Children from three years up like toys that do something when they crash. A toy brand wants a push-along carrier truck for indoor play: a long-nosed tractor with a load bed, two small cars that turn into robots, and six road signs. The child puts a car in at the top of the cab, it comes out at the front and runs across the floor, and when it hits something it stands up by itself as a robot. The child folds it back by hand and plays again.

Between launches, both robots and all six signs ride upright on the back. Robots and signs must lift off as two separate loads, so that two children can share the set. The toy works without batteries. It is used on smooth, hard floors, is dropped, leant on and pulled about, and mates with nothing outside the set.

The maker is a plastic toy firm with its own toolroom, moulding, sheet forming, printing and assembly lines. It buys metal parts, wire goods, fasteners, electronics, textiles and packaging from regional suppliers.

| Target or limit | Value |
|---|---|
| Sets a year | 50,000 |
| Size with everything loaded, length × width × height | at most 430 × 160 × 190 mm |
| Mass of the whole set | at most 900 g |
| Height of a standing robot | at least 65 mm |
| Car stands up after hitting a wall at up to 1.2 m/s | 9 times in 10 |
| Pushing speed | 1 m/s |
| Child's hand on the body, on a window or inside the launch opening | 50 N |
| Child's pull on trim, wheels or a robot's limbs | 90 N |
| Toy safety | EN 71-1, from three years |

**Design reasoning**

**What the truck has to survive**

Two loads size almost everything: a hand pressing with 50 N and a pull of 90 N on anything that can be gripped. The rest is a question of energy. With no batteries I have the child's hand, the height of the cab, and whatever springs the child winds while folding a car.

I start with the load bed. Two equal crates give the two separate loads. Each is 129.6 mm long and 59.6 mm wide over its rim. One behind the other they take 259 mm, and with 234 mm of cab and bonnet the truck would be 493 mm long, over the 430 allowed. Side by side they take 120 mm of the 160 mm width, so that is the layout. One crate holds the robots, the other a formed tray with the signs.

**Getting a car out of the nose**

A spring plunger would launch a car, but it needs cocking and would also fire a marble or a pencil. A chute has no stored energy. From the roof well to the mouth a car falls about 130 mm, which gives √(2 × 9.81 × 0.13) = 1.6 m/s without losses; I expect about 1.2.

A straight chute would slope at 33°. The folded car's face is 8 mm above the floor and 20 mm ahead of its front axle, so it touches ground at about 25°, and the car would land on its face. I therefore curve the chute: about 65° at the entry, a 208 mm radius, then a straight run-out at 14°. The truck's front axle limits how flat this can be. At 14° the chute's underside clears the axle by 2.8 mm; at 11° they would collide.

The folded car is 75 mm long, 50 wide and 37 high. The channel is 55.4 mm wide at the exit and 48 mm high, with a funnel at the top and a cover that keeps cars out of the cab.

**A car that stands up**

I could kick the whole car up on its tail, but it would then have to land on a base no deeper than its own 37 mm height. Instead the shins and feet stay upright in the car, and the torso lies face down over the toes. The soles are 46.5 mm long and 1.4 mm off the floor, ready to catch it. The fold is shared between a knee (65°) and a hip (25°).

The knee spring is 0.45 mm wire on a 2.75 mm mean diameter with 13.3 turns: 206,000 × 0.45⁴ / (64 × 2.75 × 13.3) = 3.6 N mm/rad. Wound 143° it gives 9 N mm; open, at 78°, it gives 4.9. I estimate that the torso's weight asks 6.3 N mm at the start. The tightest place is 25° short of upright, where I expect 6.5 N mm against 5.75 of weight and friction. The hip spring, of 0.4 mm wire, gives 3.2 N mm folded and 2.3 open, and follows the knee.

The latch is the bumper itself. It slides 1.8 mm, and its hook lets go after 0.8 mm. Its coil spring resists with 0.34 to 0.54 N. The hook carries about 9 N mm / 21.5 mm = 0.4 N, which adds about 0.1 N of friction. Release therefore takes about 0.4 mJ, while a 37 g car at 1.2 m/s brings 27 mJ. The hook travels along the car, so a thumb on the head doesn't undo the fold.

The front wheels sit on the arms. A light spring spreads the arms by 10°, and during folding their fingers enter a flared window in the instep, which draws them in and sets the wheels straight. Knees, hips and wheels run on riveted steel pins. The trigger is acetal, because it has to slide; the other moulded figure pieces are ABS, except the PP wheels.

**Rolling gear and shell**

Six 56 mm wheels are pressed on three steel axles. At 1 m/s they turn at 341 rpm, or 0.06 m/s in their plain ABS saddles. If a 50 N hand and the truck's 8 N all rest on one axle, each wheel takes 29 N at 16.5 mm from its saddle: 479 N mm, or 114 MPa in a 3.5 mm axle. A 2.5 mm axle would see 312 MPa, too near the yield of soft steel wire.

The body is one ABS moulding with 2 mm walls. I put it at about 270 g; 3 mm walls would add 135 g and take my upper estimate for the set from 0.8 to 0.94 kg, over the limit. Inner walls, a pair at the rear and a pair in front, carry the axles in saddles that are open below. A PP pan closes them with flat posts and doesn't position the axles. Two sockets at X 148 pilot the pan, and its other screws pass through slots with 0.7 mm of float each way, which covers 0.3 % of shrinkage scatter over 215 mm.

The grey trim is moulded separately, for its colour and to keep the body's tool simple. Its 3 mm pegs are heat-staked from inside. The thinnest peg, on the bonnet vents, narrows to 2.66 mm: a 90 N pull on that one alone is 16 MPa. The black panes are a single 1.6 mm moulding, backed on each side by three webs on the chute.

**Making fifty thousand**

At this volume every moulded piece earns a steel tool, so I shape for a straight pull where I can. The crate's rail stands just outside its base, so its slots need no slides. The wheels part at the crown of the tread. The body does need slides, at both sides and in front. The signs' tray is 0.5 mm PET sheet, formed over a tool. Rivets are cold headed, springs are wound to order, and tapping screws are bought: 16 of 2.6 × 10 in the truck, and two of 2 × 14 and two of 2 × 8 in each robot. There are no cables or boards.

**Putting it together**

The windows go up into the body, then the trim and nose go on from outside and are staked; the visor's pegs hold the windows too. The covered chute goes in from below on four screws. The wheel sets drop into their saddles and the pan closes everything with twelve screws. In each robot, a spring lies slack in a notch while its hinge is riveted. A wire hook then winds it by its tang and holds it while the sole or chest is screwed on. Screws open the truck and the robots again; rivets and staked trim are permanent.

**Against the brief**

- Sets a year: moulds, formed sheet and headed pins suit 50,000, but the number of cavities and the assembly time still have to be worked out.
- Size: met at 390 × 144 × 171 mm of the 430 × 160 × 190 allowed, over the nose lip, wheel hubs and roof fairing. The standing robots and signs stay below the fairing.
- Mass: 0.73 to 0.8 kg by estimate; to be weighed.
- Robot height: met at 74 mm, with 65 asked.
- Standing up: to be tested. The springs must hold their torque within 10 %. I expect a stall half way if they are 11 to 15 % weak and a fall backward if both are 12 to 15 % strong. A lively bounce at full speed can also put a robot on its back; if it does so too often, the heels must be longer.
- Pushing speed: bearing drag is only about 8 × 0.3 × 1.75 / 28 = 0.15 N. Wear and heat in the saddles under a pressing hand aren't shown and need a running test.
- 50 N hand: to be tested. I expect the chute to sink about 0.4 mm. The windscreen has no webs behind it, so its bending and hold must be worked out first.
- 90 N pull: to be tested. I estimate that a robot's shoulder lets go at about 125 N and its screw seat at 110 N, but the edges of the arm's eye already yield locally at 90 N, so its wall must be thicker. The truck wheels' grip once the PP has relaxed is still to be calculated.
- EN 71-1: to be tested. The torsion springs' tangs are bent inward, away from fingers.
- Drops: not shown; truck and robots must be dropped onto a hard floor before release.

Some weak spots stay open. An obstacle lower than 15 mm passes under the car's bumper and doesn't trip it: the buyer must say whether walls are enough, or the bumper must reach lower and still not trip when a car is dropped into the well. A car that rubs the chute's side can lose its speed, and one dropped against the well's front wall can strike the edge of the cover; the funnel and that edge must be reshaped. The truck's own bumper is only 4 mm above the floor in front, so it needs a smooth floor.

design.py (build123d, millimetres) builds the pieces and their assembly, and ends with product, the parts list, where each made piece names the folder of its shop programs. Its other words: bodies: what moves as one, the first standing still; joins: how the copies of a body hold; joints: a tree, each at 0 in the pose drawn; loose: taken away before the rest moves; stops: copies that meet at the end of a range; followers: pushed along until they touch; rolls: how it runs on the floor; springs: their two ends; order: each copy with the way it comes from, and how far; show: about six seconds of the product at work; set: formed after fitting; along: threaded on before the wire is fixed; carries: the load of its use; yearly: how many are made in a year; spec: the ratings, loads, sizes and flows of such a product; drives: what moves each axis. Part 1 of 3:

FILE: design.py
"""Robot carrier truck: a push-along toy with a launch chute, two cars that spring into robots, and six road signs."""

import math
from functools import cache

from build123d import *


# Mouldings. X runs forward, the truck's right side is -Y. Outlines are (u, v) or (u, v, corner radius).
WALL, TRIM_WALL = 2.0, 1.6
DRAFT = 0.6
LEAN = math.tan(math.radians(DRAFT))
GAP = 0.15  # between neighbouring mouldings
PEG_D, PEG_HOLE, STEM_D, STAKE_D, STAKE_H = 3.0, 3.2, 4.0, 4.8, 1.2  # the trim's pegs are heat-staked from inside
SCREW_D, SCREW_L, PILOT_D, CLEAR_D, BOSS_D = 2.6, 10.0, 2.08, 3.0, 5.6

# Running gear
REAR_AXLE_X, MIDDLE_AXLE_X, FRONT_AXLE_X = 41.0, 120.0, 325.0
AXLES_X = (REAR_AXLE_X, MIDDLE_AXLE_X, FRONT_AXLE_X)
WHEEL_R, WHEEL_Y, TREAD_W, WHEEL_FACE, HUB_TOP = 28.0, 36.0, 28.0, 33.5, 36.0
RING_R, RING_W, WHEEL_HOLES, WHEEL_HOLE_R, WHEEL_HOLE_D = 22.0, 1.4, 6, 16.5, 4.0
AXLE_D, AXLE_L, AXLE_KNURL, WHEEL_BORE, SADDLE_W = 3.5, 94.0, 11.0, 3.4, 3.9
THRUST_Y = 34.9

# Body: deck and rear mudguards
SILL_Z, FLAP_Z, REAR_X = 17.0, 22.0, 2.0
GUARD_Y, GUARD_Z, GUARD_LIP = 65.0, 66.0, 7.3
GUARD_SIDE = [(REAR_X - 0.2, 0), (REAR_X + 0.6, GUARD_Z), (152.5, GUARD_Z, 38), (169.3, 0)]
DECK_X, DECK_Y, DECK_Z = 7.0, 56.2, 69.0
FRAME_Y, FRAME_TIP = 33.5, 1.5  # the walls that carry the axles
REAR_FRAME_X, FRONT_FRAME_X = (3.5, 160.0), (298.5, 361.0)

# Body: cab. Plans are (z, rear x, rear y, y at the door, front x, front y, x in the middle of the front).
DOOR_X, BELT_Z, ROOF_Z = 230.0, 112.0, 152.0
CAB_FOOT = (0.0, 158.0, 57.9, 57.9, 291.5, 57.7, 304.0)
CAB_BELT = (BELT_Z, 159.5, 55.8, 53.5, 290.0, 47.0, 301.0)
CAB_EAVES = (ROOF_Z, 160.0, 54.5, 47.0, 268.0, 41.0, 279.0)
SIDE_WINDOW, REBATE_W, REBATE_DEPTH = [(203.5, 118.4), (281, 113.5), (265, 142), (203.5, 146)], 2.2, 0.7
WINDSCREEN = [(0, 118.5), (22, 117.6), (42.5, 114.5), (38.5, 143)]
SEAM_W, SEAM_DEPTH = 0.7, 0.4
DOOR_SEAMS = [[(238, 115), (238, 66), (276, 66), (285.5, 78), (285.5, 111)], [(203, 103), (284.5, 95)], [(161.5, 108), (177, 107)],
              [(177, 97), (167, 97), (167, 73), (177, 73)], [(203, 97), (211, 97), (211, 73), (203, 73)]]
HANDLE_X, HANDLE_Z, HANDLE_SIZE, HANDLE_DISH = 247.5, 74.0, (11.0, 2.6), (-6.6, 6.6, -4.0, 3.0)
FAIRING_FOOT = (ROOF_Z - 1, [(160.6, 52.2), (232, 45), (264.5, 0)])
FAIRING_TOP, FAIRING_RISE, FAIRING_EDGE_R = (158.5, [(162, 45), (234, 33), (248.5, 0)]), 8.0, 1.8
WELL_PLAN, WELL_Z = [(183, 32), (232, 29.5), (244.5, 0)], 149.0
TROUGH_PLAN, TROUGH_Z = [(150, 33.4), (192, 31.2)], 155.8

# Body: bonnet, rows of (x, height in the middle, height at the edge), and front wings
BONNET_ROWS = [(274, 118, 113), (298, 116, 110.5), (322, 113, 107.8), (346, 108, 103.5), (364, 102.5, 97), (384, 92.5, 86)]
BONNET_SIDE = ((298.0, 48.6, 100.0), 0.185, 0.14)  # a point of the side, its taper forward and upward
BONNET_EDGE_R, BULGE_H = 5.0, 1.2
BULGE_PLAN = [(280, 24), (351, 15, 4), (354.5, 0)]
COWL_X, COWL_TIP_X = 346.0, 359.0
WING_X, WING_Z, WING_FOOT_Z = 329.0, 32.0, 44.5
WING_SECTION = [(49.3, 30), (50.3, 45), (47.8, 55), (42.3, 62), (35, 65.3), (8, 67.6)]  # (radius, y)
ARCH_X, ARCH_Z, ARCH_R = 325.5, 22.5, 35.5

# Fixings inside the body
PAN_Z, PAN_WALL, PAN_RIM, TOWER_D = SILL_Z, 1.8, 6.0, 10.0
PAN_FLOAT = 0.7  # each way in its slots: 0.3 % of scatter in shrinkage over the 215 from the pilots to the front screws
DECK_BOSSES, DECK_BOSS_Y, DECK_BOSS_Z = (16.0, 80.0, 148.0), 20.0, 52.0
WING_BOSS, ROOF_BOSSES, ROOF_BOSS_Y = (363.0, 46.0, 40.0), (196.0, 221.0), 38.0
NOSE_TAB = 1.8
NOSE_PEGS, BULKHEAD_X = [(y, 87.0) for y in (-26, 26)], (343.6, 345.6)
PANE_X, PANE_ROOF_X, PANE_TOP_Z, PANE_WEBS_X = 198.0, 258.0, 146.5, (206.0, 230.0, 254.0)
VISOR_PEGS = [(269.5, -26.0), (274.5, 0.0), (269.5, 26.0)]  # they pass through roof and windows
SKIRT_PEGS = [(183.0, 29.0), (219.0, 29.0), (234.5, 47.0), (268.0, 57.0)]
STACK_X, STACK_PEGS_Z = 190.0, (74.0, 124.0, 145.0)
VENT_PEGS = [(304.0, 100.3), (336.0, 96.3)]

# Chute: a straight run-out, an arc and a steep entry
CHUTE_EXIT, RUNOUT_ANGLE, RUNOUT_L = (388.0, 19.0), 14.0, 70.0
CHUTE_R, CHUTE_H, CHUTE_Y, CHUTE_TOP_Z = 208.0, 48.0, 27.7, WELL_Z - GAP
FUNNEL_Y, FUNNEL_H = 32.0, 14.0
CHUTE_BOSSES, CHUTE_BOSS_Y, CHUTE_BOSS_L = (258.0, 311.0), 17.0, 10.5
FLANGE_T, FLANGE_SEAT_Z = 2.8, CHUTE_TOP_Z - 1.0
COVER_EAR, EAR_D, EAR_SEAT, COVER_END_X = (262.0, 33.0, 113.0), 7.4, 2.4, 358.0

# Nose. Plans are (z, rear y, corner x, corner y, x in the middle).
NOSE_PLANS = [(3, 50, 388, 30, 389), (16, 50, 391, 33, 392), (45, 50, 381, 34, 382.5), (71, 49.5, 369.5, 35, 376), (94, 48, 365, 35, 375), (113, 44, 350, 34, 358)]
NOSE_PROUD, NOSE_WALL = 0.8, 2.0
MOUTH_Y, MOUTH_Z, MOUTH_DEPTH = 29.5, (17.8, 69.0), 8.0
GRILLE, GRILLE_DEPTH = [(0, 70.5), (31, 70.5), (32, 91.5), (13, 92), (0, 87.5)], 0.5
MESH_PITCH, MESH_BAR, MESH_DEPTH = (4.6, 4.2), 1.0, 0.5
BEAK = [(87.5, [(364, 1), (376.3, 0)]), (94, [(364, 21), (378, 0)]), (105.3, [(352, 9), (361.5, 0)])]  # (z, half plan)
EYEBROW = [(3, 94.5), (15, 95), (33, 100.5), (15, 98.5)]
BUMPER_X, BUMPER_FOOT = 356.5, [(356.5, 10.5), (381, 4.5)]
BUMPER_PLANS = [(3, [(350, 68), (368, 67), (373.5, 60), (379.5, 49), (387, 27)]),
                (36, [(350, 68), (367.5, 67.4), (375, 60.5), (382.5, 49), (389.5, 27)]),
                (45.5, [(350, 67.9), (366.5, 67.2), (374.5, 60.5), (380.5, 49), (384, 27)])]  # (z, plan)
BUMPER_INTAKE, BUMPER_BROW = [(39, 29), (57, 30.5), (59.5, 21.5), (48, 19.5)], [(35, 36), (63, 38), (63, 35.5), (35, 33)]
INTAKE_SLATS_Z = (24.0, 27.3)
FOG_LAMP = [(33, 15.5), (46, 15.5), (50.5, 11), (47.5, 6), (32.5, 5.5)]
LAMP_R, LAMP_X, LAMP_Y, LAMP_Z, LAMP_H = 41.0, 348.0, 42.0, 70.0, 1.6
LAMP_RING = (53.0, 53.0, 6.0)

# Visor, vents, stacks and skirts
VISOR_TOP, VISOR_FOOT = (154.0, [(242, 48.2), (270.5, 44), (283.5, 0)]), (141.5, [(242, 50.4), (278, 45.8), (291, 0)])
VISOR_RIBS, VISOR_RIB_PITCH = 16, 2.6
VENT_SIDE, VENT_T, VENT_SLOTS = [(298, 96.5, 1.5), (345.7, 89.5), (345.7, 99.8), (298, 105, 1.5)], 1.8, 17
STACK_Y, STACK_BACK_Y, PIPE_BACK_Y, STACK_RIVETS_Z, STACK_RIVET_ANGLE = 58.8, 52.0, 56.2, (70.0, 82.0, 94.0), 40.0
STACK_SECTION = [(47, 8.8), (64, 10.6), (66, 11.8), (107.5, 11.8), (109.5, 10), (111.5, 10), (112.5, 10.8), (135.5, 10.8), (137.2, 5)]  # (z, radius)
PIPE_ROWS = [(134, 0, 6.2, 6), (146, 0, 6.2, 5.6), (151.5, -2, 8.2, 5.2), (156.5, -6.2, 5.2, 4.2), (161, -9.6, 1.6, 1.8)]  # (z, shift in x, half length, depth)
SKIRT_Y, SKIRT_Z = 57.85, (SILL_Z, 62.0)
TANK_X, TANK_Z, TANK_H, STRAPS_X = (168.5, 226.0), (14.0, 45.5), 11.0, (177.0, 202.5, 213.0)
LADDER_X, STEPS_Z, LADDER_H = (244.5, 278.0), (19.5, 35.0, 50.0), 7.0
GAUGE_X, FILTER_Z, FILTER_R = 234.5, 24.5, 7.5

# Crates, tray and signs
CRATE_X, CRATE_Y, CRATE_L, CRATE_W = 81.5, 30.0, 122.0, 52.0
CRATE_FLOOR, CRATE_SLOT, CRATE_H, CRATE_LIP, CRATE_WALL = 21.0, 32.0, 42.0, 3.8, 1.5
FOOT_X, FOOT_Y, FOOT_W, FOOT_L = 46.0, 12.0, 9.0, 5.0
TRAY_SIZE, TRAY_T, TRAY_POCKET, POCKET_PLAY = (118.0, 50.0, 24.0), 0.5, 4.5, 0.06  # a sign's foot lifts straight out of its pocket, but jams there when it tips
TRAY_Z = DECK_Z + CRATE_FLOOR + 0.1  # trimming leaves a tenth under the rim
SIGN_PITCH, SIGN_ROWS = 39.0, 21.0
SIGN_FOOT_R, SIGN_FOOT_H, SIGN_POST_D, SIGN_HEAD_Z, SIGN_HEAD_R, SIGN_T = 9.0, 3.6, 3.0, 42.0, 11.5, 1.4

# Figure, in its own frame: X across, Y out of the chest, Z up from the foot of its rear wheels.
# As a car it keeps its legs upright and lays its torso face down over the toes; let go, the toes drop to the floor ahead of its centre of mass, and knee and hip raise the torso.
FIG_WALL, FIG_SPLIT_Y, FIG_PLAY, STOP_GAP = 1.4, -6.5, 0.2, 0.05
FIG_PLACES = {"Orange": (48.0, 35.0), "White": (117.5, 35.0)}
CAR_WHEEL_R, CAR_WHEEL_W, CAR_WHEEL_X, CAR_WHEEL_BORE = 12.5, 7.0, 17.8, 2.75
ARM_AXLE, FOOT_AXLE = (1.5, 47.0), (-10.5, CAR_WHEEL_R)  # (y, z); the rear wheels' place beside the heels
HIP, KNEE, HIP_FOLD, KNEE_FOLD = (-6.5, 30.5), (-10.5, 19.5), 25.0, 65.0  # (y, z), and degrees forward
THIGH_R, THIGH_X, SPUR_L, LUG_R, LUG_X = 3.1, (3.6, 8.0), 4.8, 2.8, (8.2, 10.8)
HINGE_PIN_D, HINGE_PIN_HEAD, HINGE_BORE, LEAD_IN = 2.0, (3.4, 0.6), 2.3, 0.3
JOURNAL_D, RIVET_D, RIVET_SOCKET, RIVET_HEAD, RIVET_TAIL = 2.5, 2.0, 2.5, (4.2, 0.8), (1.6, 0.7)  # wheels and hinges run on rivets; a tail is peened to so many diameters and so high
WHEEL_PIN_Z = CAR_WHEEL_W - 1.3  # from the wheel's inner face to the rivet's head
FIG_SCREW_D, FIG_SCREW_L, FIG_PILOT_D, FIG_WELL_D = 2.0, 8.0, 1.6, 4.4
CHEST_SCREW_L, POST_PILOT_D = 14.0, 1.7  # the chest's screws run through the arms' posts and into their roots

# Figure: torso and arms
WAIST_X, WAIST_Z, BELLY_Y, CHEST_X, CHEST_Y, CHEST_Z = 10.8, 34.0, 2.5, 13.4, 9.7, (47.6, 63.0)
HEAD_X, HEAD_Z, CHIN_Z, FACE_Y = 7.0, 70.0, 59.5, 5.8  # the face lies back, so that a car which drops from the chute lands on its wheels
POD_Y, TAIL_Z = -14.0, 19.5
POD_PLAN = [(5, 49.5), (13, 46), (25, 36.5, 2), (24.2, 26.6, 3), (16.8, 25.2), (13, 20.8), (5, 20.8)]
SPINE_ROWS = [(TAIL_Z, 10, -18.5), (36, 11, -20), (50, 9, -18.3), (61, 7.4, -14), (HEAD_Z, 7, -13.8)]  # (z, half width, y of the ridge)
CANOPY = (38.0, 14.0, 7.0, -16.0)  # z, half length, radius, y of its axis
SHOULDER, ARM_SPREAD, PAD_Z = (10.0, 57.0), 10.0, (41.0, 43.0)  # (x, z), degrees, and the height of the stops
ARM_X, ARM_PAD_X, HAND_Y, HAND_Z = (13.7, CAR_WHEEL_X - FIG_PLAY), 12.0, 5.2, 33.2
POST_D, POST_Y, EYE_D, EYE_Y, EYE_FOOT_Z = 4.0, 4.2, 7.0, (-4.6, 0.7), 50.8  # the screws seat the chest on the posts' ends and leave the eyes free
FINGER_X, FINGER_Z, FINGER_Y, FINGER_RAMP = (2.6, 5.6), (37.5, 40.5), 7.6, (2.1, 2.3)  # by these the feet draw the arms in and lock them

# Figure: legs. The soles clear the floor while it is a car, and are long enough to catch it as it comes upright
LEG_X, TOE_Y, HEEL_Y, SOLE_Z, HEEL_Z = 16.3, 16.5, -30.0, (1.4, 4.0), 3.1
FOOT_Z, INSTEP_X, INSTEP_Z, SHIN_Y = 8.5, 9.6, 11.2, -3.5
LEG_DECK_Z = KNEE[1] - THIGH_R - STOP_GAP
FOOT_SCREW = (12.2, -2.5, 11.6)
CAM_Y, CAM_FLARE = (5.2, 13.7), 2.1  # the window in the instep, and how far its sides flare

# Figure: latch
TRIGGER_TRAVEL, TRIGGER_X, BLADE_X, BLADE_Z, STEM_X, STEM_Y = 1.8, 7.5, 4.6, 59.0, 1.8, (-7.4, -3.9)
LEDGE, HOOK_OVERLAP, HOOK_LAND, HOOK_RAMP, HOOK_Z = (11.0, 8.8), 0.8, 0.3, 50.0, 37.6  # the ledge's lower edge (y, z) is on the legs
LIP_Y = -1.0  # the bumper ends short of the face, so that a car dropped into the well lands on its head and stays latched
FLAG_Z, GUIDE_Z, COIL_Y, ARM_COIL = (56.0, 58.0), 48.5, -9.2, (3.9, -2.0, 49.0)  # the last is the arm spring's seat on the tucked right arm

# Figure: springs
COIL_D, COIL_WIRE = 2.8, 0.2
TRIGGER_COIL, SPREAD_COIL = (8, 10.5), (18, 13.5)  # (turns, free length): 0.35 to 0.55 N on the trigger, 0.15 to 0.3 N between the arms
TORSION_D, TORSION_GAP, TORSION_TURNS = 3.2, 0.03, 13
TANG_L, TANG_R, SEAT_PAST_TANG = 3.0, 0.8, (0.9, 0.8)  # the legs on the sole's post and on the crotch end in a tang, bent in across that seat, which runs on past it
LINK_LEAN = math.degrees(math.atan2(HIP[0] - KNEE[0], HIP[1] - KNEE[1]))
# The knee opens first and the hip follows. Both torques are held within 10 %: much less leaves it half way up, much more throws it on its back.
# (wire, preload, and for each leg the angle from +Y at which it leaves the coil, its length and its tang)
KNEE_SPRING = (0.45, 78.0, (275.0, 4.8, TANG_L), (180 - LINK_LEAN, 6.0, 0))
HIP_SPRING = (0.4, 59.0, (180 - LINK_LEAN, 6.0, 0), (15.0, 3.6, TANG_L))


def side(y):
    """The plane (x, z) on the right side, facing outward."""
    return Plane.XZ.offset(y)


def front(x):
    return Plane.YZ.offset(x)


def level(z):
    return Plane.XY.offset(z)


def outline(points, plane=Plane.XY, inset=0.0):
    """A face within a polygon whose corners may be rounded; inset moves all its sides inward."""
    if sum(a[0] * b[1] - a[1] * b[0] for a, b in zip(points, [*points[1:], points[0]])) < 0:
        points = points[::-1]
    corners = [Vector(*p[:2]) for p in points]
    inward = [Vector(0, 0, 1).cross((b - a).normalized()) for a, b in zip(corners, [*corners[1:], corners[0]])]
    turns = list(zip([inward[-1], *inward], inward))
    corners = [p + (m + n) / (1 + m.dot(n)) * inset for p, (m, n) in zip(corners, turns)]
    with BuildSketch() as sketch:
        Polygon(*corners, align=None)
        for p, corner, (m, n) in zip(points, corners, turns):
            if len(p) > 2:
                fillet(sketch.vertices().sort_by_distance(corner)[0], max(p[2] - math.copysign(1, m.cross(n).Z) * inset, 0.2))
    return plane * sketch.face()


def prism(points, plane, depth, draft=0.0, inset=0.0):
    """An outline drawn out from its plane; with draft it narrows on the way."""
    near = outline(points, plane, inset)
    if not draft:
        return Solid.extrude(near, plane.z_dir * depth)
    far = outline(points, plane.offset(depth), inset + abs(depth) * math.tan(math.radians(draft)))
    return Solid.make_loft([near.outer_wire(), far.outer_wire()], ruled=True)


def through(points, plane, inset=0.0, reach=400.0):
    return prism(points, plane.offset(-reach), 2 * reach, inset=inset)


def rect(u0, u1, v0, v1, r=None):
    return [(u, v, r) if r else (u, v) for u, v in ((u0, v0), (u1, v0), (u1, v1), (u0, v1))]


def both_u(half):
    """A half outline and its mirror image across u = 0."""
    return [*half, *((-p[0], *p[1:]) for p in half[::-1] if p[0])]


def both_v(half):
    return [*half, *((p[0], -p[1], *p[2:]) for p in half[::-1] if p[1])]


def block(x0, x1, y0, y1, z0, z1):
    return Solid.make_box(abs(x1 - x0), abs(y1 - y0), abs(z1 - z0), Plane((min(x0, x1), min(y0, y1), min(z0, z1))))


def rod(plane, u, v, d, length, draft=0.0):
    """A round peg or hole, d across at the plane; with draft it narrows on the way."""
    at = Plane(plane.from_local_coords((u, v)), z_dir=plane.z_dir * math.copysign(1, length))
    far = d / 2 - abs(length) * math.tan(math.radians(draft))
    return Solid.make_cone(d / 2, far, abs(length), at) if draft else Solid.make_cylinder(d / 2, abs(length), at)


def stake(plane, u, v, grip, room, staked):
    """A peg that reaches grip behind its plane. Staked, it has a head in the room there; as moulded it is plain and longer."""
    if not staked:
        return rod(plane, u, v, PEG_D, -grip - STAKE_H * (STAKE_D / (PEG_D - 2 * grip * LEAN)) ** 2, DRAFT)
    return rod(plane, u, v, PEG_D, -grip - STAKE_H / 2, DRAFT) + (rod(plane.offset(-grip - STAKE_H), u, v, STAKE_D, 2 * STAKE_H) & room)


def turned(section, plane=Plane.XY):
    """A section of (radius, height) revolved about the plane's normal."""
    return plane * Solid.revolve(outline(section, Plane.XZ), 360, Axis.Z)


def pair(shape, plane=Plane.XZ):
    return [shape, shape.mirror(plane)]


def bowed(corners, tip, plane):
    """A symmetric plan: straight from corner to corner on each side, closed in front by an arc through tip."""
    left = [Vector(*p) for p in corners]
    run = [*left[::-1], *(Vector(p.X, -p.Y) for p in left)]
    return plane * Wire([*(Edge.make_line(a, b) for a, b in zip(run, run[1:])), Edge.make_three_point_arc(run[-1], (tip, 0), run[0])])


def stroke(path, width):
    """The outline of a narrow band along a path."""
    points = [Vector(*p) for p in path]
    normals = [(b - a).normalized().cross(Vector(0, 0, 1)) for a, b in zip(points, points[1:])]
    mitres = [(m + n) / (1 + m.dot(n)) * width / 2 for m, n in zip([normals[0], *normals], [*normals, normals[-1]])]
    return [(q.X, q.Y) for q in (*(p + m for p, m in zip(points, mitres)), *(p - m for p, m in zip(points[::-1], mitres[::-1])))]


def swung(point, centre, angle):
    """A point of a plane, turned anticlockwise about a centre."""
    u, v, a = point[0] - centre[0], point[1] - centre[1], math.radians(angle)
    return centre[0] + u * math.cos(a) - v * math.sin(a), centre[1] + u * math.sin(a) + v * math.cos(a)


# The truck's skin. Each form takes w: 0 gives the outside, a wall's thickness the room inside.
@cache
def guard_form(w):
    with BuildPart() as form:
        add(through(GUARD_SIDE, side(0), inset=w))
        add(through(both_u([(GUARD_Y + GUARD_Z * LEAN - w, -1), (GUARD_Y - w, GUARD_Z + 1)]), front(0)), mode=Mode.INTERSECT)
        if not w:
            fillet([e for e in form.edges() if abs(e.center().Y) > DECK_Y and e.center().Z > 1], 1.8)
        add(prism(rect(DECK_X, 172, -DECK_Y, DECK_Y), level(DECK_Z - w), 5 + w - DECK_Z, -DRAFT, inset=w))
    return form.solid()


def cab_plan(row, w):
    z, rear_x, rear_y, door_y, front_x, front_y, tip = row
    r, rake = 4 - w, 1.15 * w
    rear_x, rear_y, door_y, front_x, front_y, tip = rear_x + w, rear_y - w, door_y - w, front_x - 0.7 * rake, front_y - w, tip - rake
    edges = [Edge.make_line((rear_x, r - rear_y), (rear_x, rear_y - r)), Edge.make_three_point_arc((front_x, front_y), (tip, 0), (front_x, -front_y))]
    for s in (1, -1):
        edges.append(Edge.make_tangent_arc((rear_x, s * (rear_y - r)), (0, s), (rear_x + r, s * rear_y)))
        edges.append(Edge.make_spline([Vector(rear_x + r, s * rear_y), Vector(DOOR_X, s * door_y), Vector(front_x, s * front_y)], parameters=[0, 1, 2]))
    return level(z) * Wire([edges[0], edges[2], edges[3], edges[1], edges[5], edges[4]])


def cab_row(t):
    """The plan at a share t of the way up to the belt: upright below, rolling in toward the top."""
    lean = [0, 1.4, 1.4, 1.4, 1.4, 1.4, 3]
    signs = [1, 1, -1, -1, -1, -1, -1]
    return (BELT_Z * t, *(a + s * k * t + (b - a - s * k) * t ** 4 for a, b, k, s in list(zip(CAB_FOOT, CAB_BELT, lean, signs))[1:]))


@cache
def greenhouse_form(w):
    eaves = [b + (a - b) * w / (ROOF_Z - BELT_Z) for a, b in zip(CAB_BELT, CAB_EAVES)]
    return Solid.make_loft([cab_plan(CAB_BELT, w), cab_plan(eaves, w)], ruled=True)


@cache
def cab_form(w):
    return Solid.make_loft([cab_plan(cab_row(k / 6), w) for k in range(7)]) + greenhouse_form(w)


@cache
def fairing_form(w):
    (z0, foot), (z1, top) = FAIRING_FOOT, FAIRING_TOP
    slope = Plane((top[0][0], 0, z1), x_dir=(1, 0, math.tan(math.radians(FAIRING_RISE))), z_dir=(-math.tan(math.radians(FAIRING_RISE)), 0, 1))
    run = lambda x: (x - top[0][0]) / math.cos(math.radians(FAIRING_RISE))
    plans = [bowed([(foot[0][0] + w, foot[0][1] - 1.3 * w), (foot[1][0] - 0.4 * w, foot[1][1] - 1.3 * w)], foot[2][0] - 1.3 * w, level(z0)),
             bowed([(w, top[0][1] - 1.3 * w), (run(top[1][0]) - 0.4 * w, top[1][1] - 1.3 * w)], run(top[2][0]) - 1.3 * w, slope)]
    with BuildPart() as form:
        add(Solid.make_loft(plans, ruled=True))
        if w:
            extrude(form.faces().sort_by(Axis.Z)[0], 2 * WALL, dir=(0, 0, -1))
            split(bisect_by=slope.offset(-w), keep=Keep.BOTTOM)
        else:
            fillet(form.faces().sort_by(Axis.Z)[-1].edges(), FAIRING_EDGE_R)
        add(prism(both_v(TROUGH_PLAN), level(TROUGH_Z - w), 15, -3, inset=-w), mode=Mode.SUBTRACT)
    return form.solid()


def well_form(grow, z0):
    (x0, y0), (x1, y1), (tip, _) = WELL_PLAN
    plan = lambda z, g: bowed([(x0 - g, y0 + g), (x1 + 0.4 * g, y1 + g)], tip + g, level(z))
    return Solid.make_loft([plan(z, grow + (z - WELL_Z) * 2 * LEAN) for z in (z0, 175)], ruled=True)


def bonnet_y(x, z):
    (x0, y0, z0), taper, tumble = BONNET_SIDE
    return y0 - taper * (x - x0) - tumble * (z - z0)


@cache
def bonnet_form(w):
    sections = []
    for x, top, edge in BONNET_ROWS:
        with BuildSketch() as section:
            with BuildLine():
                shoulder, foot = (bonnet_y(x, edge - w) - w, edge - w), (bonnet_y(x, WING_FOOT_Z + 4) - w, WING_FOOT_Z + 4)
                Polyline((-shoulder[0], shoulder[1]), (-foot[0], foot[1]), foot, shoulder)
                ThreePointArc(shoulder, (0, top - w), (-shoulder[0], shoulder[1]))
            make_face()
            fillet(section.vertices().group_by(Axis.Y)[-1], BONNET_EDGE_R - w)
        sections.append(front(x) * section.wire())
    return Solid.make_loft(sections)


def cowl_form(grow=0.0):
    """All that lies behind the joint between bonnet and nose."""
    with BuildPart() as form:
        extrude(Face(bowed([(200, 80), (COWL_X + grow, 80), (COWL_X + grow, FRAME_Y - 2)], COWL_TIP_X + grow, level(0))), 130, dir=(0, 0, 1))
    return form.solid()


@cache
def wing_form(w):
    """Both front wings, as one drum about a line across the truck."""
    points = [Vector(*p) for p in WING_SECTION]
    crown = Edge.make_spline(points[:-1], tangents=[(0.06, 1), points[-1] - points[-2]])
    curve = [crown @ t + (crown % t).cross(Vector(0, 0, -1)) * w for t in (k / 8 for k in range(9))]
    with BuildPart() as form:
        with BuildSketch():
            with BuildLine():
                Spline(*curve)
                Polyline(curve[-1], curve[-1] + points[-1] - points[-2], (points[-1].X, 0), (curve[0].X, 0), curve[0])
            make_face()
        revolve(axis=Axis.Y, revolution_arc=-180)
        mirror(about=Plane.XZ)
    return form.solid().translate((WING_X, 0, WING_Z))


def frame_wall(x0, x1, top):
    half = FRAME_TIP / 2 + (top - SILL_Z) * LEAN * 0.9
    return prism(rect(x0, x1, -FRAME_Y - half, -FRAME_Y + half), level(top), SILL_Z - top, math.degrees(math.atan(LEAN * 0.9)))


def frame_y(z):
    """Half the room between the walls that carry the axles."""
    return FRAME_Y - FRAME_TIP / 2 - (z - SILL_Z) * LEAN * 0.9


def between_wings(top=100.0):
    return through(both_u([(frame_y(0), 0), (frame_y(top), top)]), front(0))


def body_form(w):
    with BuildPart() as form:
        add(wing_form(w) & block(270, 400, -80, 80, WING_FOOT_Z - w, 100))
        if not w:
            add(between_wings(), mode=Mode.SUBTRACT)
        add(bonnet_form(w) & cowl_form() & prism(both_v([(272, 30), (284, 42), (289, 56), (380, 56)]), level(40), 90, 1, inset=w))
        add([cab_form(w), fairing_form(w), guard_form(w)])
    return form.solid()


def rear_arch():
    """The opening of the rear mudguards, on the right."""
    with BuildPart() as cut:
        add(prism([(x, z or -GUARD_LIP - 5, *r) for x, z, *r in GUARD_SIDE], side(FRAME_Y + 3), 50, inset=GUARD_LIP))
        add(block(-10, 30, -FRAME_Y - 1.5, -FRAME_Y - 53, -5, FLAP_Z))
    return cut.solid()


def front_arch():
    with BuildPart() as cut:
        add(rod(side(FRAME_Y + 3), ARCH_X, ARCH_Z, 2 * ARCH_R, 50))
        add(prism([(283, -5), (400, -5), (400, WING_FOOT_Z), (284, WING_FOOT_Z)], side(-1), 85))
    return cut.solid()


def cab_y(x, z):
    """Half the cab's width at a place on its side."""
    t = (z - BELT_Z) / (ROOF_Z - BELT_Z)
    row = cab_row(z / BELT_Z) if t < 0 else [a + (b - a) * t for a, b in zip(CAB_BELT, CAB_EAVES)]
    knots = [(row[1] + 4, row[2]), (DOOR_X, row[3]), (row[4], row[5])]
    return sum(y * math.prod((x - u) / (at - u) for u, _ in knots if u != at) for at, y in knots)


def side_peg(x, z, root, staked):
    """A peg through the cab's right side, on a stem that reaches out to root."""
    shoulder = cab_y(x, z) + 0.2
    return stake(side(shoulder), x, z, WALL + 0.2, cab_form(WALL + 0.02), staked) + rod(side(shoulder), x, z, STEM_D, root - shoulder, -DRAFT)


def side_cutters():
    """Window, handle slot and peg holes of the right side."""
    return [prism(SIDE_WINDOW, side(34), 60),
            prism(rect(HANDLE_X - HANDLE_SIZE[0] / 2, HANDLE_X + HANDLE_SIZE[0] / 2, HANDLE_Z - HANDLE_SIZE[1] / 2, HANDLE_Z + HANDLE_SIZE[1] / 2), side(50), 44),
            *(rod(side(46), x, z, PEG_HOLE, 48) for x, z in (*SKIRT_PEGS, *((STACK_X, z) for z in STACK_PEGS_Z))),
            *(rod(side(frame_y(z) - 1), x, z, PEG_HOLE, 66) for x, z in VENT_PEGS)]


def window_rebate():
    return prism(SIDE_WINDOW, side(34), 60, inset=-REBATE_W)


def front_cutters():
    """Windscreen opening and the holes for the nose's pegs."""
    return [prism(both_u(WINDSCREEN), front(262), 160) - greenhouse_form(WALL + 1), *(rod(front(COWL_X - 4), y, z, PEG_HOLE, 80) for y, z in NOSE_PEGS)]


def crate_feet():
    return [(i * FOOT_X, j * FOOT_Y) for i in (-1, 1) for j in (-1, 1)]


def boss(x, y, z0, z1, depth):
    """A boss for a tapping screw, its mouth at z0, widening toward z1."""
    return rod(level(z0), x, y, BOSS_D, z1 - z0, -DRAFT) - rod(level(z0), x, y, PILOT_D, depth, DRAFT)


def roof_bosses():
    return [(x, s * ROOF_BOSS_Y) for x in ROOF_BOSSES for s in (-1, 1)]


def make_body():
    dish = [(HANDLE_X + x, HANDLE_Z + z, r) for x, z, r in rect(*HANDLE_DISH, 1)]
    seams = [prism(points, side(40), 25) for points in (dish, *(stroke(path, SEAM_W) for path in DOOR_SEAMS))]
    with BuildPart() as body:
        add(body_form(0))
        add((bonnet_form(-BULGE_H) & prism(both_v(BULGE_PLAN), level(100), 22, 10)))
        add(body_form(WALL), mode=Mode.SUBTRACT)
        add([block(-10, 400, -80, 80, -10, SILL_Z), *pair(rear_arch()), *pair(front_arch())], mode=Mode.SUBTRACT)
        # roof well
        add(well_form(WALL, WELL_Z) & (fairing_form(WALL / 2) + block(170, 260, -40, 40, 140, ROOF_Z - 2)))
        add(well_form(0, 140), mode=Mode.SUBTRACT)
        # walls that carry the axles
        add(pair(frame_wall(*REAR_FRAME_X, DECK_Z - 1) & guard_form(0.9)))
        add(pair(frame_wall(*FRONT_FRAME_X, 115) & (bonnet_form(1) & cowl_form()) + (wing_form(1) + block(290, 370, -40, 40, 10, WING_FOOT_Z))))
        add(pair(frame_wall(FRONT_FRAME_X[1] - 3, 385, 115) & wing_form(1) & block(350, 390, -40, 0, WING_FOOT_Z, 90)))
        add(pair(prism(rect(282.5, 295.5, -57.3, -56.1), level(FLAP_Z), 50, -DRAFT) & (wing_form(1) + block(280, 300, -60, 0, 0, WING_FOOT_Z))))
        for x in AXLES_X:  # saddles
            notch = [(x - SADDLE_W / 2 - 1, SILL_Z - 1), (x + SADDLE_W / 2 + 1, SILL_Z - 1), (x + SADDLE_W / 2, WHEEL_R), (x - SADDLE_W / 2, WHEEL_R)]
            add([through(notch, side(0), reach=FRAME_Y + 2), rod(side(-FRAME_Y - 2), x, WHEEL_R, SADDLE_W, 2 * FRAME_Y + 4)], mode=Mode.SUBTRACT)
        # bulkhead for the nose, and screw bosses
        add([boss(x, y, FLANGE_SEAT_Z, 170, SCREW_L - 1) & (fairing_form(WALL / 2) + block(180, 240, -45, 45, 140, ROOF_Z)) for x, y in roof_bosses()])
        x0, x1 = BULKHEAD_X
        add(through([(x0 + 0.05, 82), (x1 - 0.05, 82), (x1 + 0.3, 115), (x0 - 0.3, 115)], side(0), reach=FRAME_Y) & bonnet_form(1))
        add([boss(x, y, DECK_BOSS_Z, DECK_Z - 1, DECK_Z - DECK_BOSS_Z - WALL) for x in DECK_BOSSES for y in (-DECK_BOSS_Y, DECK_BOSS_Y)])
        x, y, z = WING_BOSS
        add(pair(boss(x, -y, z, 75, 19) & wing_form(1)))
        # openings
        add([half for cutter in side_cutters() for half in pair(cutter)], mode=Mode.SUBTRACT)
        add(front_cutters(), mode=Mode.SUBTRACT)
        add(pair(window_rebate() - cab_form(REBATE_DEPTH)), mode=Mode.SUBTRACT)
        add([half for seam in seams for half in pair(seam - cab_form(SEAM_DEPTH))], mode=Mode.SUBTRACT)
        add([rod(level(ROOF_Z + 1), x, y, PEG_HOLE, -4) for x, y in VISOR_PEGS], mode=Mode.SUBTRACT)
        w = FOOT_W / 2 + 0.25
        add([block(x - w, x + w, y - w, y + w, -3, 1).translate((CRATE_X, s * CRATE_Y, DECK_Z)) for x, y in crate_feet() for s in (-1, 1)], mode=Mode.SUBTRACT)
    return body.part


def pane_ends():
    return through([(150, BELT_Z), (PANE_X + 1, BELT_Z), (PANE_X, PANE_TOP_Z), (150, PANE_TOP_Z)], side(0))


def make_windows():
    """The three panes in one black moulding that is pushed up into the cab."""
    outer, inner = WALL + GAP, WALL + GAP + TRIM_WALL
    with BuildPart() as panes:
        add((greenhouse_form(outer) & block(190, 320, -60, 60, BELT_Z, PANE_TOP_Z)) - pane_ends())
        add(greenhouse_form(inner) & block(190, 320, -60, 60, 100, PANE_TOP_Z - TRIM_WALL), mode=Mode.SUBTRACT)
        add(greenhouse_form(inner) & block(190, PANE_ROOF_X, -60, 60, 100, 160), mode=Mode.SUBTRACT)
        roof = level(ROOF_Z - WALL)  # spacers for the visor's pegs
        add([rod(roof, x, y, BOSS_D, PANE_TOP_Z - ROOF_Z + WALL - 0.5, -DRAFT) for x, y in VISOR_PEGS])
        add([rod(roof, x, y, PEG_HOLE + 0.1, -6, DRAFT) for x, y in VISOR_PEGS], mode=Mode.SUBTRACT)
    return panes.part


@cache
def grille_form(w):
    plans = [bowed([(340, rear - w), (x - 0.8 * w, y - 0.6 * w)], tip - w, level(z)) for z, rear, x, y, tip in NOSE_PLANS]
    with BuildPart() as form:
        add(Solid.make_loft(plans, ruled=True))
        add(bonnet_form(w - NOSE_PROUD) + block(330, 400, -70, 70, 0, WING_FOOT_Z + 4.5), mode=Mode.INTERSECT)
    return form.solid()


@cache
def bumper_form(w):
    plans = [outline(both_v(plan), level(z), w).outer_wire() for z, plan in BUMPER_PLANS]
    with BuildPart() as form:
        add(Solid.make_loft(plans, ruled=True))
        add(above_bumper(w), mode=Mode.SUBTRACT)
    return form.solid()


def above_bumper(w=0.0):
    top = BUMPER_PLANS[-1][0] - w
    return through([(340, top - 0.1), (400, top - 1.2), (400, 100), (340, 100)], side(0))


def nose_face(x_at):
    """All that lies in front of the mouth's slanting frame, moved back by x_at."""
    edge = [(x - x_at, z) for z, _, x, _, _ in NOSE_PLANS[1:4]]
    return through([*edge, (edge[-1][0] - 2, 78), (420, 78), (420, 10), (edge[0][0], 10)], side(0))


def mouth(grow=0.0):
    return prism(rect(-MOUTH_Y - 0.6 - grow, MOUTH_Y + 0.6 + grow, MOUTH_Z[0] - 0.3 - grow, MOUTH_Z[1] + 0.5 + grow), front(400), -45, 0.8)


def lamp_zone():
    with BuildPart() as zone:
        add(prism([(LAMP_Y - 0.5, 43), (75, 43), (75, LAMP_Z + 0.5), (LAMP_Y + 5, LAMP_Z + 0.5, 7), (LAMP_Y - 0.5, 56)], front(LAMP_X), 40, 1))
        add(rod(side(0), WING_X, WING_Z, 2 * LAMP_R, -90), mode=Mode.SUBTRACT)
    return zone.solid()


def grille_x(y, z):
    """How far forward the grille's face lies."""
    def on_arc(plan):
        _, _, x, corner, tip = plan
        radius = (corner ** 2 + (tip - x) ** 2) / (2 * (tip - x))
        return tip - radius + math.sqrt(radius ** 2 - y ** 2)
    low, high = NOSE_PLANS[3:5]
    return on_arc(low) + (on_arc(high) - on_arc(low)) * (z - low[0]) / (high[0] - low[0]) - GRILLE_DEPTH


def grille_mesh():
    """Blind diamonds."""
    dy, dz = MESH_PITCH
    a, b = dy / 2 - MESH_BAR * 0.7, dz / 2 - MESH_BAR * 0.65
    panel = outline(both_u(GRILLE), inset=1.7)
    spots = [((i + j % 2 / 2) * dy, GRILLE[0][1] + 2.2 + j * dz / 2) for i in range(-8, 8) for j in range(10)]
    pockets = []
    for y, z in spots:
        if panel.is_inside((y, z)):
            x, across, up = grille_x(y, z) - MESH_DEPTH, (grille_x(y + a, z) - grille_x(y - a, z)) / 2, (grille_x(y, z + b) - grille_x(y, z - b)) / 2
            floor = Wire.make_polygon([(x - across, y - a, z), (x - up, y, z - b), (x + across, y + a, z), (x + up, y, z + b)])
            pockets.append(Solid.extrude(Face(floor), (1, 0, 0)))
    return pockets


def beak_form(w):
    return Solid.make_loft([outline(both_v([(half[0][0] - 8, half[0][1]), *half]), level(z)).outer_wire() for z, half in BEAK], ruled=True).translate((-1.3 * w, 0, -0.6 * w))


def below_bumper():
    return through([(330, BUMPER_FOOT[0][1] + 6), *BUMPER_FOOT, (400, BUMPER_FOOT[1][1] - 0.5), (400, -20), (330, -20)], side(0))


def make_nose(staked=True):
    """Grille, mouth, bumper and headlamps in one moulding."""
    y, z, r = LAMP_RING
    x_tab, y_tab, z_tab = WING_BOSS
    with BuildPart() as nose:
        add(grille_form(0))
        add(prism(both_u(GRILLE), front(355), 40) - grille_form(GRILLE_DEPTH), mode=Mode.SUBTRACT)
        add([beak_form(0), *pair(prism(EYEBROW, front(350), 40) & grille_form(0).translate((0.9, 0, 0))), bumper_form(0)])
        # brows, intakes and fog lamps of the bumper
        for points, grow, height in ((BUMPER_BROW, 0, 1.5), (BUMPER_INTAKE, 2, 2), (FOG_LAMP, 0, 2.4)):
            add(pair(prism(points, front(362), 30, DRAFT, inset=-grow) & bumper_form(0).translate((height, 0, 0))))
        for points, inset, height in ((BUMPER_INTAKE, 0, -0.4), (FOG_LAMP, 1.7, 1)):
            add(pair(prism(points, front(392), -30, DRAFT, inset=inset) - bumper_form(0).translate((height, 0, 0))), mode=Mode.SUBTRACT)
        add([half for z_slat in INTAKE_SLATS_Z for half in pair(prism(rect(50, 59.8, z_slat - 0.7, z_slat + 0.7), front(362), 30, DRAFT) & bumper_form(0).translate((1.2, 0, 0)))])
        add((grille_form(NOSE_WALL) + bumper_form(NOSE_WALL)) - (mouth(NOSE_WALL) & nose_face(MOUTH_DEPTH)), mode=Mode.SUBTRACT)
        add([mouth(), below_bumper()], mode=Mode.SUBTRACT)
        # headlamps, lying on the wings
        ring = rod(front(360), y, z, 2 * r, 30) - rod(front(360), y, z, 2 * r - 2.4, 30)
        flash = prism(stroke([(y + 1.5, z + r - 1), (y + 2.5, z + r + 3), (y + 5, z + r + 5.5)], 1.3), front(355), 30)
        add(pair((wing_form(-LAMP_H) & lamp_zone()) + ((ring + flash) & wing_form(-LAMP_H - 0.6))))
        add([cowl_form(GAP), block(330, BUMPER_X, -80, 80, 0, 46), wing_seat(-GAP)], mode=Mode.SUBTRACT)
        # pegs and screw tabs
        shoulder = front(BULKHEAD_X[1] + 0.05)
        behind = block(330, BULKHEAD_X[0] - 0.04, -40, 40, 70, 100)
        pegs = [(rod(shoulder, y, z, STEM_D, 32, -DRAFT) & grille_form(1.5)) + stake(shoulder, y, z, WALL + 0.1, behind, staked) for y, z in NOSE_PEGS]
        tab = prism(rect(y_tab - 5, y_tab + 5, z_tab - NOSE_TAB, z_tab), front(x_tab - 4), 26, -DRAFT, inset=0.1) & bumper_form(1)
        add([*pegs, *pair(tab - rod(level(z_tab + 1), x_tab, y_tab, CLEAR_D, -4))])
        add(grille_mesh(), mode=Mode.SUBTRACT)
    return nose.part


def wing_seat(w):
    """The room that the wings take out of the nose."""
    return wing_form(w) & through([(300, 41), (400, 42), (400, 100), (300, 100)], side(0)) - block(290, 410, 1.4 - FRAME_Y, FRAME_Y - 1.4, 0, 110)


@cache
def visor_form(w):
    (z1, top), (z0, foot) = VISOR_TOP, VISOR_FOOT
    plan = lambda z, half: outline(both_v([(half[0][0] - 4 * w, half[0][1] - w), (half[1][0] - 0.7 * w, half[1][1] - w), (half[2][0] - 1.25 * w, 0)]), level(z)).outer_wire()
    return Solid.make_loft([plan(z0, foot), plan(z1, top)], ruled=True)


def make_visor(staked=True):
    (z1, top), (z0, _) = VISOR_TOP, VISOR_FOOT
    with BuildPart() as visor:
        add(visor_form(0))
        ribs = [prism(rect(260, 300, y - 0.45, y + 0.45), level(z0 + 1), z1 - z0, -DRAFT) for y in (VISOR_RIB_PITCH * (k + 0.5) for k in range(-VISOR_RIBS, VISOR_RIBS))]
        add(Compound(ribs).cut(visor_form(0.45)).solids(), mode=Mode.SUBTRACT)
        add(pair(visor_badge()), mode=Mode.SUBTRACT)
        add(visor_form(1.9) & block(200, 300, -60, 60, z0, ROOF_Z), mode=Mode.SUBTRACT)
        add(prism(both_v([(230, top[0][1] - 2.5), (top[1][0] - 9, top[1][1] - 2.5), (top[1][0] - 7, top[1][1] - 10), (top[2][0] - 11, 0)]), level(ROOF_Z - 1), 5, -3), mode=Mode.SUBTRACT)
        add(visor_ends(), mode=Mode.SUBTRACT)
        under = PANE_TOP_Z - TRIM_WALL
        add([stake(level(ROOF_Z), x, y, ROOF_Z - under, block(250, 290, -40, 40, 130, under), staked) for x, y in VISOR_PEGS])
    return visor.part


def visor_ends():
    (z1, top), (z0, _) = VISOR_TOP, VISOR_FOOT
    return through([(200, z0), (top[0][0] + 3.5, z0), (top[0][0] + 0.5, z1), (200, z1)], side(0))


def visor_badge():
    return prism([(250, 146, 0.8), (268, 146), (265, 150.5), (250, 150.5, 0.8)], side(40), 40) - visor_form(0.6)


def bonnet_side(out):
    """The plane of the bonnet's right side, moved outward."""
    (x0, y0, z0), taper, tumble = BONNET_SIDE
    return Plane((x0, -y0 - out, z0), z_dir=(taper, -1, tumble))


@cache
def make_right_vent(staked=True):
    (x0, low0, _), (x1, low1), (_, high1), (_, high0, _) = VENT_SIDE
    height = lambda x, t: (1 - t) * (low0 + (low1 - low0) * (x - x0) / (x1 - x0)) + t * (high0 + (high1 - high0) * (x - x0) / (x1 - x0))
    slots = []
    for k in range(VENT_SLOTS):
        x = x0 + 2 + k * (x1 - x0 - 2.6) / VENT_SLOTS
        for a, b in [(0.17, 0.83)] if k < 4 else [(0.15, 0.43), (0.57, 0.85)]:
            slots.append(prism([(x, height(x, a)), (x + 1.6, height(x + 1.6, a)), (x + 1.6, height(x + 1.6, b)), (x, height(x, b))], side(30), 30))
    with BuildPart() as vent:
        add(prism(VENT_SIDE, side(30), 30))
        split(bisect_by=bonnet_side(0.05), keep=Keep.TOP)
        split(bisect_by=bonnet_side(VENT_T), keep=Keep.BOTTOM)
        add([slot.split(bonnet_side(VENT_T - 0.7), Keep.TOP) for slot in slots], mode=Mode.SUBTRACT)
        for x, z in VENT_PEGS:  # they pass through bonnet and axle wall, and are staked in the open between the two walls
            root = bonnet_y(x, z) + 0.6
            add(stake(side(root), x, z, root - frame_y(z), between_wings(BELT_Z).translate((0, 0.02, 0)), staked))
    return vent.part


def make_left_vent():
    with BuildPart() as vent:
        add(make_right_vent().mirror(Plane.XZ))
    return vent.part


@cache
def stack_form(w):
    """The half-round stack with its bent pipe, on a skirt that runs back toward the cab."""
    (z0, _), (z1, _) = STACK_SECTION[0], STACK_SECTION[-1]
    rows = [(z, a - w, b - w, dx) for z, dx, a, b in PIPE_ROWS[:-1]]
    z, dx, a, b = PIPE_ROWS[-1]
    rows.append((z - w, a - 0.7 * w, b - 0.8 * w, dx + 0.7 * w))
    barrel = both_u([(0, z0 - 0.4), *((r, z) for z, r in STACK_SECTION), (0, z1 + 0.2)])
    pipe = [*((dx + a, z) for z, a, _, dx in rows), *((dx - a, z) for z, a, _, dx in rows[::-1])]
    with BuildPart() as form:
        with BuildSketch(Plane.XZ):
            add(outline(barrel, inset=w))
            split(bisect_by=Plane.YZ)
        revolve(axis=Axis.Z, revolution_arc=-180)
        add(Solid.make_loft([Wire([Edge.make_ellipse(a, b, Plane((dx, 0, z)), 180, 360), Edge.make_line((dx - a, 0, z), (dx + a, 0, z))]) for z, a, b, dx in rows], ruled=True))
        add([prism(points, side(0), y - STACK_Y - w, -DRAFT if w else DRAFT, inset) for points, y, inset in ((barrel, STACK_BACK_Y, w), (pipe, STACK_BACK_Y if w else PIPE_BACK_Y, 0))])
    return form.solid().translate((STACK_X, -STACK_Y, 0))


@cache
def make_right_stack(staked=True):
    barrel, radius = STACK_SECTION[2][1], STACK_SECTION[-2][1]
    with BuildPart() as stack:
        add(stack_form(0))
        dimples = [prism(rect(x - 0.8, x + 0.8, z - 0.55, z + 0.55), side(STACK_Y), 15) for j in range(10) for i in range(-3, 3 + j % 2) for x, z in [(STACK_X + 2.7 * (i + 0.5 - j % 2 / 2), 115 + 2 * j)]]
        add(Compound(dimples).cut(rod(level(110), STACK_X, -STACK_Y, 2 * radius - 0.9, 30)).solids(), mode=Mode.SUBTRACT)
        with Locations([(*swung((STACK_X, 1.6 - STACK_Y - barrel), (STACK_X, -STACK_Y), s * STACK_RIVET_ANGLE), z) for z in STACK_RIVETS_Z for s in (-1, 1)]):
            Sphere(2.2, rotation=(0, 0, 90))
        add(stack_form(TRIM_WALL), mode=Mode.SUBTRACT)
        add(block(170, 210, 0, -SKIRT_Y - TRIM_WALL - GAP, 40, SKIRT_Z[1] + GAP), mode=Mode.SUBTRACT)
        for z, r in zip(STACK_PEGS_Z[:2], (barrel, radius)):  # webs that brace the lower pegs
            web = prism(rect(STACK_X - 6, STACK_X + 6, z - 0.4, z + 0.4), side(cab_y(STACK_X, z) - 1), 18, -DRAFT)
            add(web & (stack_form(TRIM_WALL / 2) + block(180, 200, -45, -STACK_Y, 60, 130)))
        add(cab_form(-0.05), mode=Mode.SUBTRACT)
        add([side_peg(STACK_X, z, STACK_Y + r - 0.9, staked) for z, r in zip(STACK_PEGS_Z, (barrel, radius, PIPE_ROWS[1][3]))])
    return stack.part


def make_left_stack():
    with BuildPart() as stack:
        add(make_right_stack().mirror(Plane.XZ))
    return stack.part


def pad(points, height, edge, w=0.0):
    """A drafted hump on the skirt, with its outer edge rounded."""
    with BuildPart() as form:
        add(prism(points, side(SKIRT_Y - w), height, 2, inset=w))
        if edge > w:
            fillet(form.faces().sort_by(Axis.Y)[0].edges(), edge - w)
    return form.solid()

def skirt_humps(w):
    x0, x1 = TANK_X
    return [pad(rect(x0, x1, *TANK_Z, 5), TANK_H + TRIM_WALL, 4, w),
            pad(rect(200, 216, 40, SKIRT_Z[1] - 0.5, 2.4), 7, 2, w),
            pad(rect(GAUGE_X - 7, GAUGE_X + 7, 40, SKIRT_Z[1] - 0.5, 2.4), 4.6, 0.8, w),
            pad(rect(GAUGE_X - FILTER_R, GAUGE_X + FILTER_R, FILTER_Z - FILTER_R, FILTER_Z + FILTER_R, FILTER_R - 0.1), 10, 1.2, w)]


@cache
def make_right_skirt(staked=True):
    face, (low, high) = SKIRT_Y + TRIM_WALL, SKIRT_Z
    with BuildPart() as skirt:
        add(prism([(135, high), (160, low), (282.7, low), (282.7, 44), (292, high)], side(SKIRT_Y), TRIM_WALL))
        add([through(GUARD_SIDE, side(0), inset=-0.3), rod(side(50), WING_X, WING_Z, 93, 20) & block(270, 300, -70, -50, WING_FOOT_Z - 0.3, 70)], mode=Mode.SUBTRACT)
        add(skirt_humps(0))
        # straps, pipes, gauge and rivets
        add([pad(rect(x - 1.6, x + 1.6, TANK_Z[0] - 0.9, TANK_Z[1] + 0.9), TANK_H + TRIM_WALL + 0.9, 0) & pad(rect(160, 235, TANK_Z[0] - 0.8, TANK_Z[1] + 0.8, 5.8), TANK_H + TRIM_WALL + 0.8, 4.8) for x in STRAPS_X])
        add([pad(rect(x - 1.5, x + 1.5, 44, high), h, 0.6) for x, h in zip(STRAPS_X, (5.5, 7.8, 7.8))])
        add([pad(rect(x0, x1, z - 0.8, z + 0.8), 2.6, 0.4) for x0, x1, z in ((215, 228.5, 56), (215, 228.5, 52.5), (156, 176.5, 50), (147.5, 176.5, 60.6))])
        add(pad(rect(GAUGE_X - 2, GAUGE_X + 2, 31, 44), 5.4, 0.6))
        add(rod(side(SKIRT_Y + 4), GAUGE_X, 54, 10, 1.3) - rod(side(SKIRT_Y + 4), GAUGE_X, 54, 7.6, 1.3))
        rivets = [(x, z, TANK_H + TRIM_WALL) for x in (182, 187, 192, 197, 207.8, 218.5) for z in (20, 39.5)] + [(x, 57, TRIM_WALL) for x in (158, 165, 172, 251, 261, 271)] + [(GAUGE_X, FILTER_Z, 10)]
        add([rod(side(SKIRT_Y + h - 0.2), x, z, 2, 0.8, 25) for x, z, h in rivets])
        # ladder
        for x in LADDER_X:
            add(pad(rect(x - 1.1, x + 1.1, low, high), LADDER_H + TRIM_WALL, 0) & through([(0, 0), (-70, 0), (-70, 38), (-face - 4.5, 42), (-face - 4.5, 57), (-face - 1, high + 1), (0, high + 1)], front(0)))
        for z, h in zip(STEPS_Z, (LADDER_H - 0.6, LADDER_H - 0.6, 4)):
            add(pad(rect(*LADDER_X, z - 1.1, z + 1.1), h + TRIM_WALL, 0))
            add([pad(rect(x - 0.55, x + 0.55, z + 0.5, z + 1.7), h + TRIM_WALL - 0.8, 0) for x in (LADDER_X[0] + 3.35 * k for k in range(1, 10))])
        add(skirt_humps(TRIM_WALL), mode=Mode.SUBTRACT)
        for (x, z), h in zip(SKIRT_PEGS, (TANK_H + 0.5, TANK_H + 0.5, 3.5, 0.5)):
            add(side_peg(x, z, SKIRT_Y + h, staked))
    return skirt.part


def make_left_skirt():
    with BuildPart() as skirt:
        add(make_right_skirt().mirror(Plane.XZ))
    return skirt.part


def chute_centre():
    a = math.radians(RUNOUT_ANGLE)
    return CHUTE_EXIT[0] - RUNOUT_L * math.cos(a) + CHUTE_R * math.sin(a), CHUTE_EXIT[1] + RUNOUT_L * math.sin(a) + CHUTE_R * math.cos(a)


def chute_z(x, h):
    """The height at x of the track's arc, raised square to itself by h."""
    cx, cz = chute_centre()
    return cz - math.sqrt((CHUTE_R - h) ** 2 - (x - cx) ** 2)


@cache
def above_track(h):
    """All that lies more than h above the chute's floor."""
    centre = chute_centre()
    on_arc = lambda angle, run=0: swung((centre[0] + run, centre[1] - CHUTE_R + h), centre, -angle)
    with BuildPart() as form:
        with BuildSketch(Plane.XZ):
            with BuildLine():
                ThreePointArc(on_arc(RUNOUT_ANGLE), on_arc(45), on_arc(80))
                Polyline(on_arc(80), (420, on_arc(80)[1]), on_arc(RUNOUT_ANGLE, 110), on_arc(RUNOUT_ANGLE))
            make_face()
        extrude(amount=60, both=True)
    return form.solid()


def chute_width(w):
    """The channel between its walls, seen from the front, with the funnel at the top."""
    y, z = CHUTE_Y + w, CHUTE_TOP_Z - FUNNEL_H
    return through(both_u([(y - 0.2, 0), (y - 0.2 + z * LEAN, z), (FUNNEL_Y + w, CHUTE_TOP_Z), (FUNNEL_Y + w + 1, CHUTE_TOP_Z + 30)]), front(0))


def ear_bore():
    """The clearance above the seat of a cover's peg."""
    x, y, z = COVER_EAR
    return rod(level(z + EAR_SEAT), x, y, STEM_D + 0.4, 20, -DRAFT)


def behind_panes():
    return greenhouse_form(WALL + TRIM_WALL + 2 * GAP)


def pane_web(x):
    """Backs the left pane, so that a finger cannot push it in."""
    foot = chute_z(x, -WALL / 2)
    profile = [(CHUTE_Y, foot), (CHUTE_Y + 3, foot), (cab_y(x, BELT_Z) - WALL - TRIM_WALL - 3 * GAP - 0.1, BELT_Z), (60, BELT_Z), (60, CHUTE_TOP_Z), (CHUTE_Y, CHUTE_TOP_Z)]
    web = through(profile, front(0)) & prism(rect(x - 0.55, x + 0.55, 0, 70), level(foot), CHUTE_TOP_Z - foot, -DRAFT)
    return (web - (block(150, 300, 0, 70, BELT_Z, 160) - behind_panes())) & above_track(-WALL)


def flange_sockets():
    """They pilot the chute on the roof's bosses."""
    return [rod(level(FLANGE_SEAT_Z), x, y, BOSS_D + 0.2, 2, -20) for x, y in roof_bosses()]


def make_chute():
    x_ear, y_ear, z_ear = COVER_EAR
    with BuildPart() as chute:
        add(above_track(-WALL) & chute_width(TRIM_WALL))
        # the flange by which it hangs from the roof, and webs behind the panes
        add(prism(rect(ROOF_BOSSES[0] - 5, PANE_WEBS_X[1] + 2, -ROOF_BOSS_Y - 4.5, ROOF_BOSS_Y + 4.5, 2), level(CHUTE_TOP_Z), -FLANGE_T, DRAFT))
        add([half for x in PANE_WEBS_X for half in pair(pane_web(x))])
        add([*flange_sockets(), *(rod(level(CHUTE_TOP_Z), x, y, CLEAR_D, -FLANGE_T) for x, y in roof_bosses())], mode=Mode.SUBTRACT)
        add([above_track(0) & chute_width(0), above_track(CHUTE_H), block(150, 430, -60, 60, CHUTE_TOP_Z, 250), nose_face(MOUTH_DEPTH + 0.5)], mode=Mode.SUBTRACT)
        for x in CHUTE_BOSSES:
            z = chute_z(x, -WALL) - CHUTE_BOSS_L
            add([boss(x, y, z, z + 15, CHUTE_BOSS_L - 0.5) - above_track(-1) for y in (-CHUTE_BOSS_Y, CHUTE_BOSS_Y)])
        add(pair(rod(level(z_ear), x_ear, y_ear, EAR_D, 20, -DRAFT) - above_track(CHUTE_H)))  # ears for the cover's pegs
        add(pair(rod(level(z_ear), x_ear, y_ear, PEG_HOLE, EAR_SEAT) + ear_bore()), mode=Mode.SUBTRACT)
    return chute.part


def make_chute_cover(staked=True):
    # keeps a car out of the cab
    x_ear, y_ear, z_ear = COVER_EAR
    y, top = CHUTE_Y + 3, CHUTE_TOP_Z
    with BuildPart() as cover:
        add(prism(both_v([(220, y + 3), (x_ear + 4, y_ear + 4.5), (x_ear + 12, y), (COVER_END_X, y - 0.7)]), level(top), -90, -DRAFT, inset=0.9))
        add(above_track(CHUTE_H), mode=Mode.INTERSECT)
        add(above_track(CHUTE_H + TRIM_WALL), mode=Mode.SUBTRACT)
        seat, under = level(z_ear + EAR_SEAT), block(250, 275, 20, 45, 100, z_ear)
        add(pair(stake(seat, x_ear, y_ear, EAR_SEAT, under, staked) + (rod(seat, x_ear, y_ear, STEM_D, 20, -DRAFT) - above_track(CHUTE_H + TRIM_WALL / 2))))
    return cover.part


def pan_plan():
    frame, cab = FRAME_Y - FRAME_TIP / 2 - 0.3, 55.0
    return both_v([(REAR_X + 2.5, frame), (168, frame), (168, cab), (279, cab - 0.3), (279, frame), (364, frame)])


def pan_towers():
    """Where a screw goes up from the pan: x, y and the height of the joint."""
    spots = [(x, DECK_BOSS_Y, DECK_BOSS_Z) for x in DECK_BOSSES] + [(x, CHUTE_BOSS_Y, chute_z(x, -WALL) - CHUTE_BOSS_L) for x in CHUTE_BOSSES]
    return [(x, s * y, z) for x, y, z in [*spots, (*WING_BOSS[:2], WING_BOSS[2] - NOSE_TAB)] for s in (-1, 1)]


def pan_form(w):
    """The pan's towers, or the room inside them."""
    return [rod(level(z - w), x, y, TOWER_D - 2 * w, PAN_Z - z, -1.5) for x, y, z in pan_towers()]


def ear_rib(x):
    """Ties the two front towers together, and carries the chute's end in its notch."""
    y, a = WING_BOSS[1], math.radians(RUNOUT_ANGLE)
    under = CHUTE_EXIT[1] + (CHUTE_EXIT[0] - x - 1) * math.tan(a) - WALL / math.cos(a) - STOP_GAP
    profile = both_u([(y - 1, PAN_Z + 1), (y - 1, 32), (CHUTE_Y + TRIM_WALL + 3, 26), (CHUTE_Y + TRIM_WALL + 0.6, under)])
    return through(profile, front(0)) & prism(rect(x - 1, x + 1, -y, y), level(PAN_Z), 20, DRAFT)
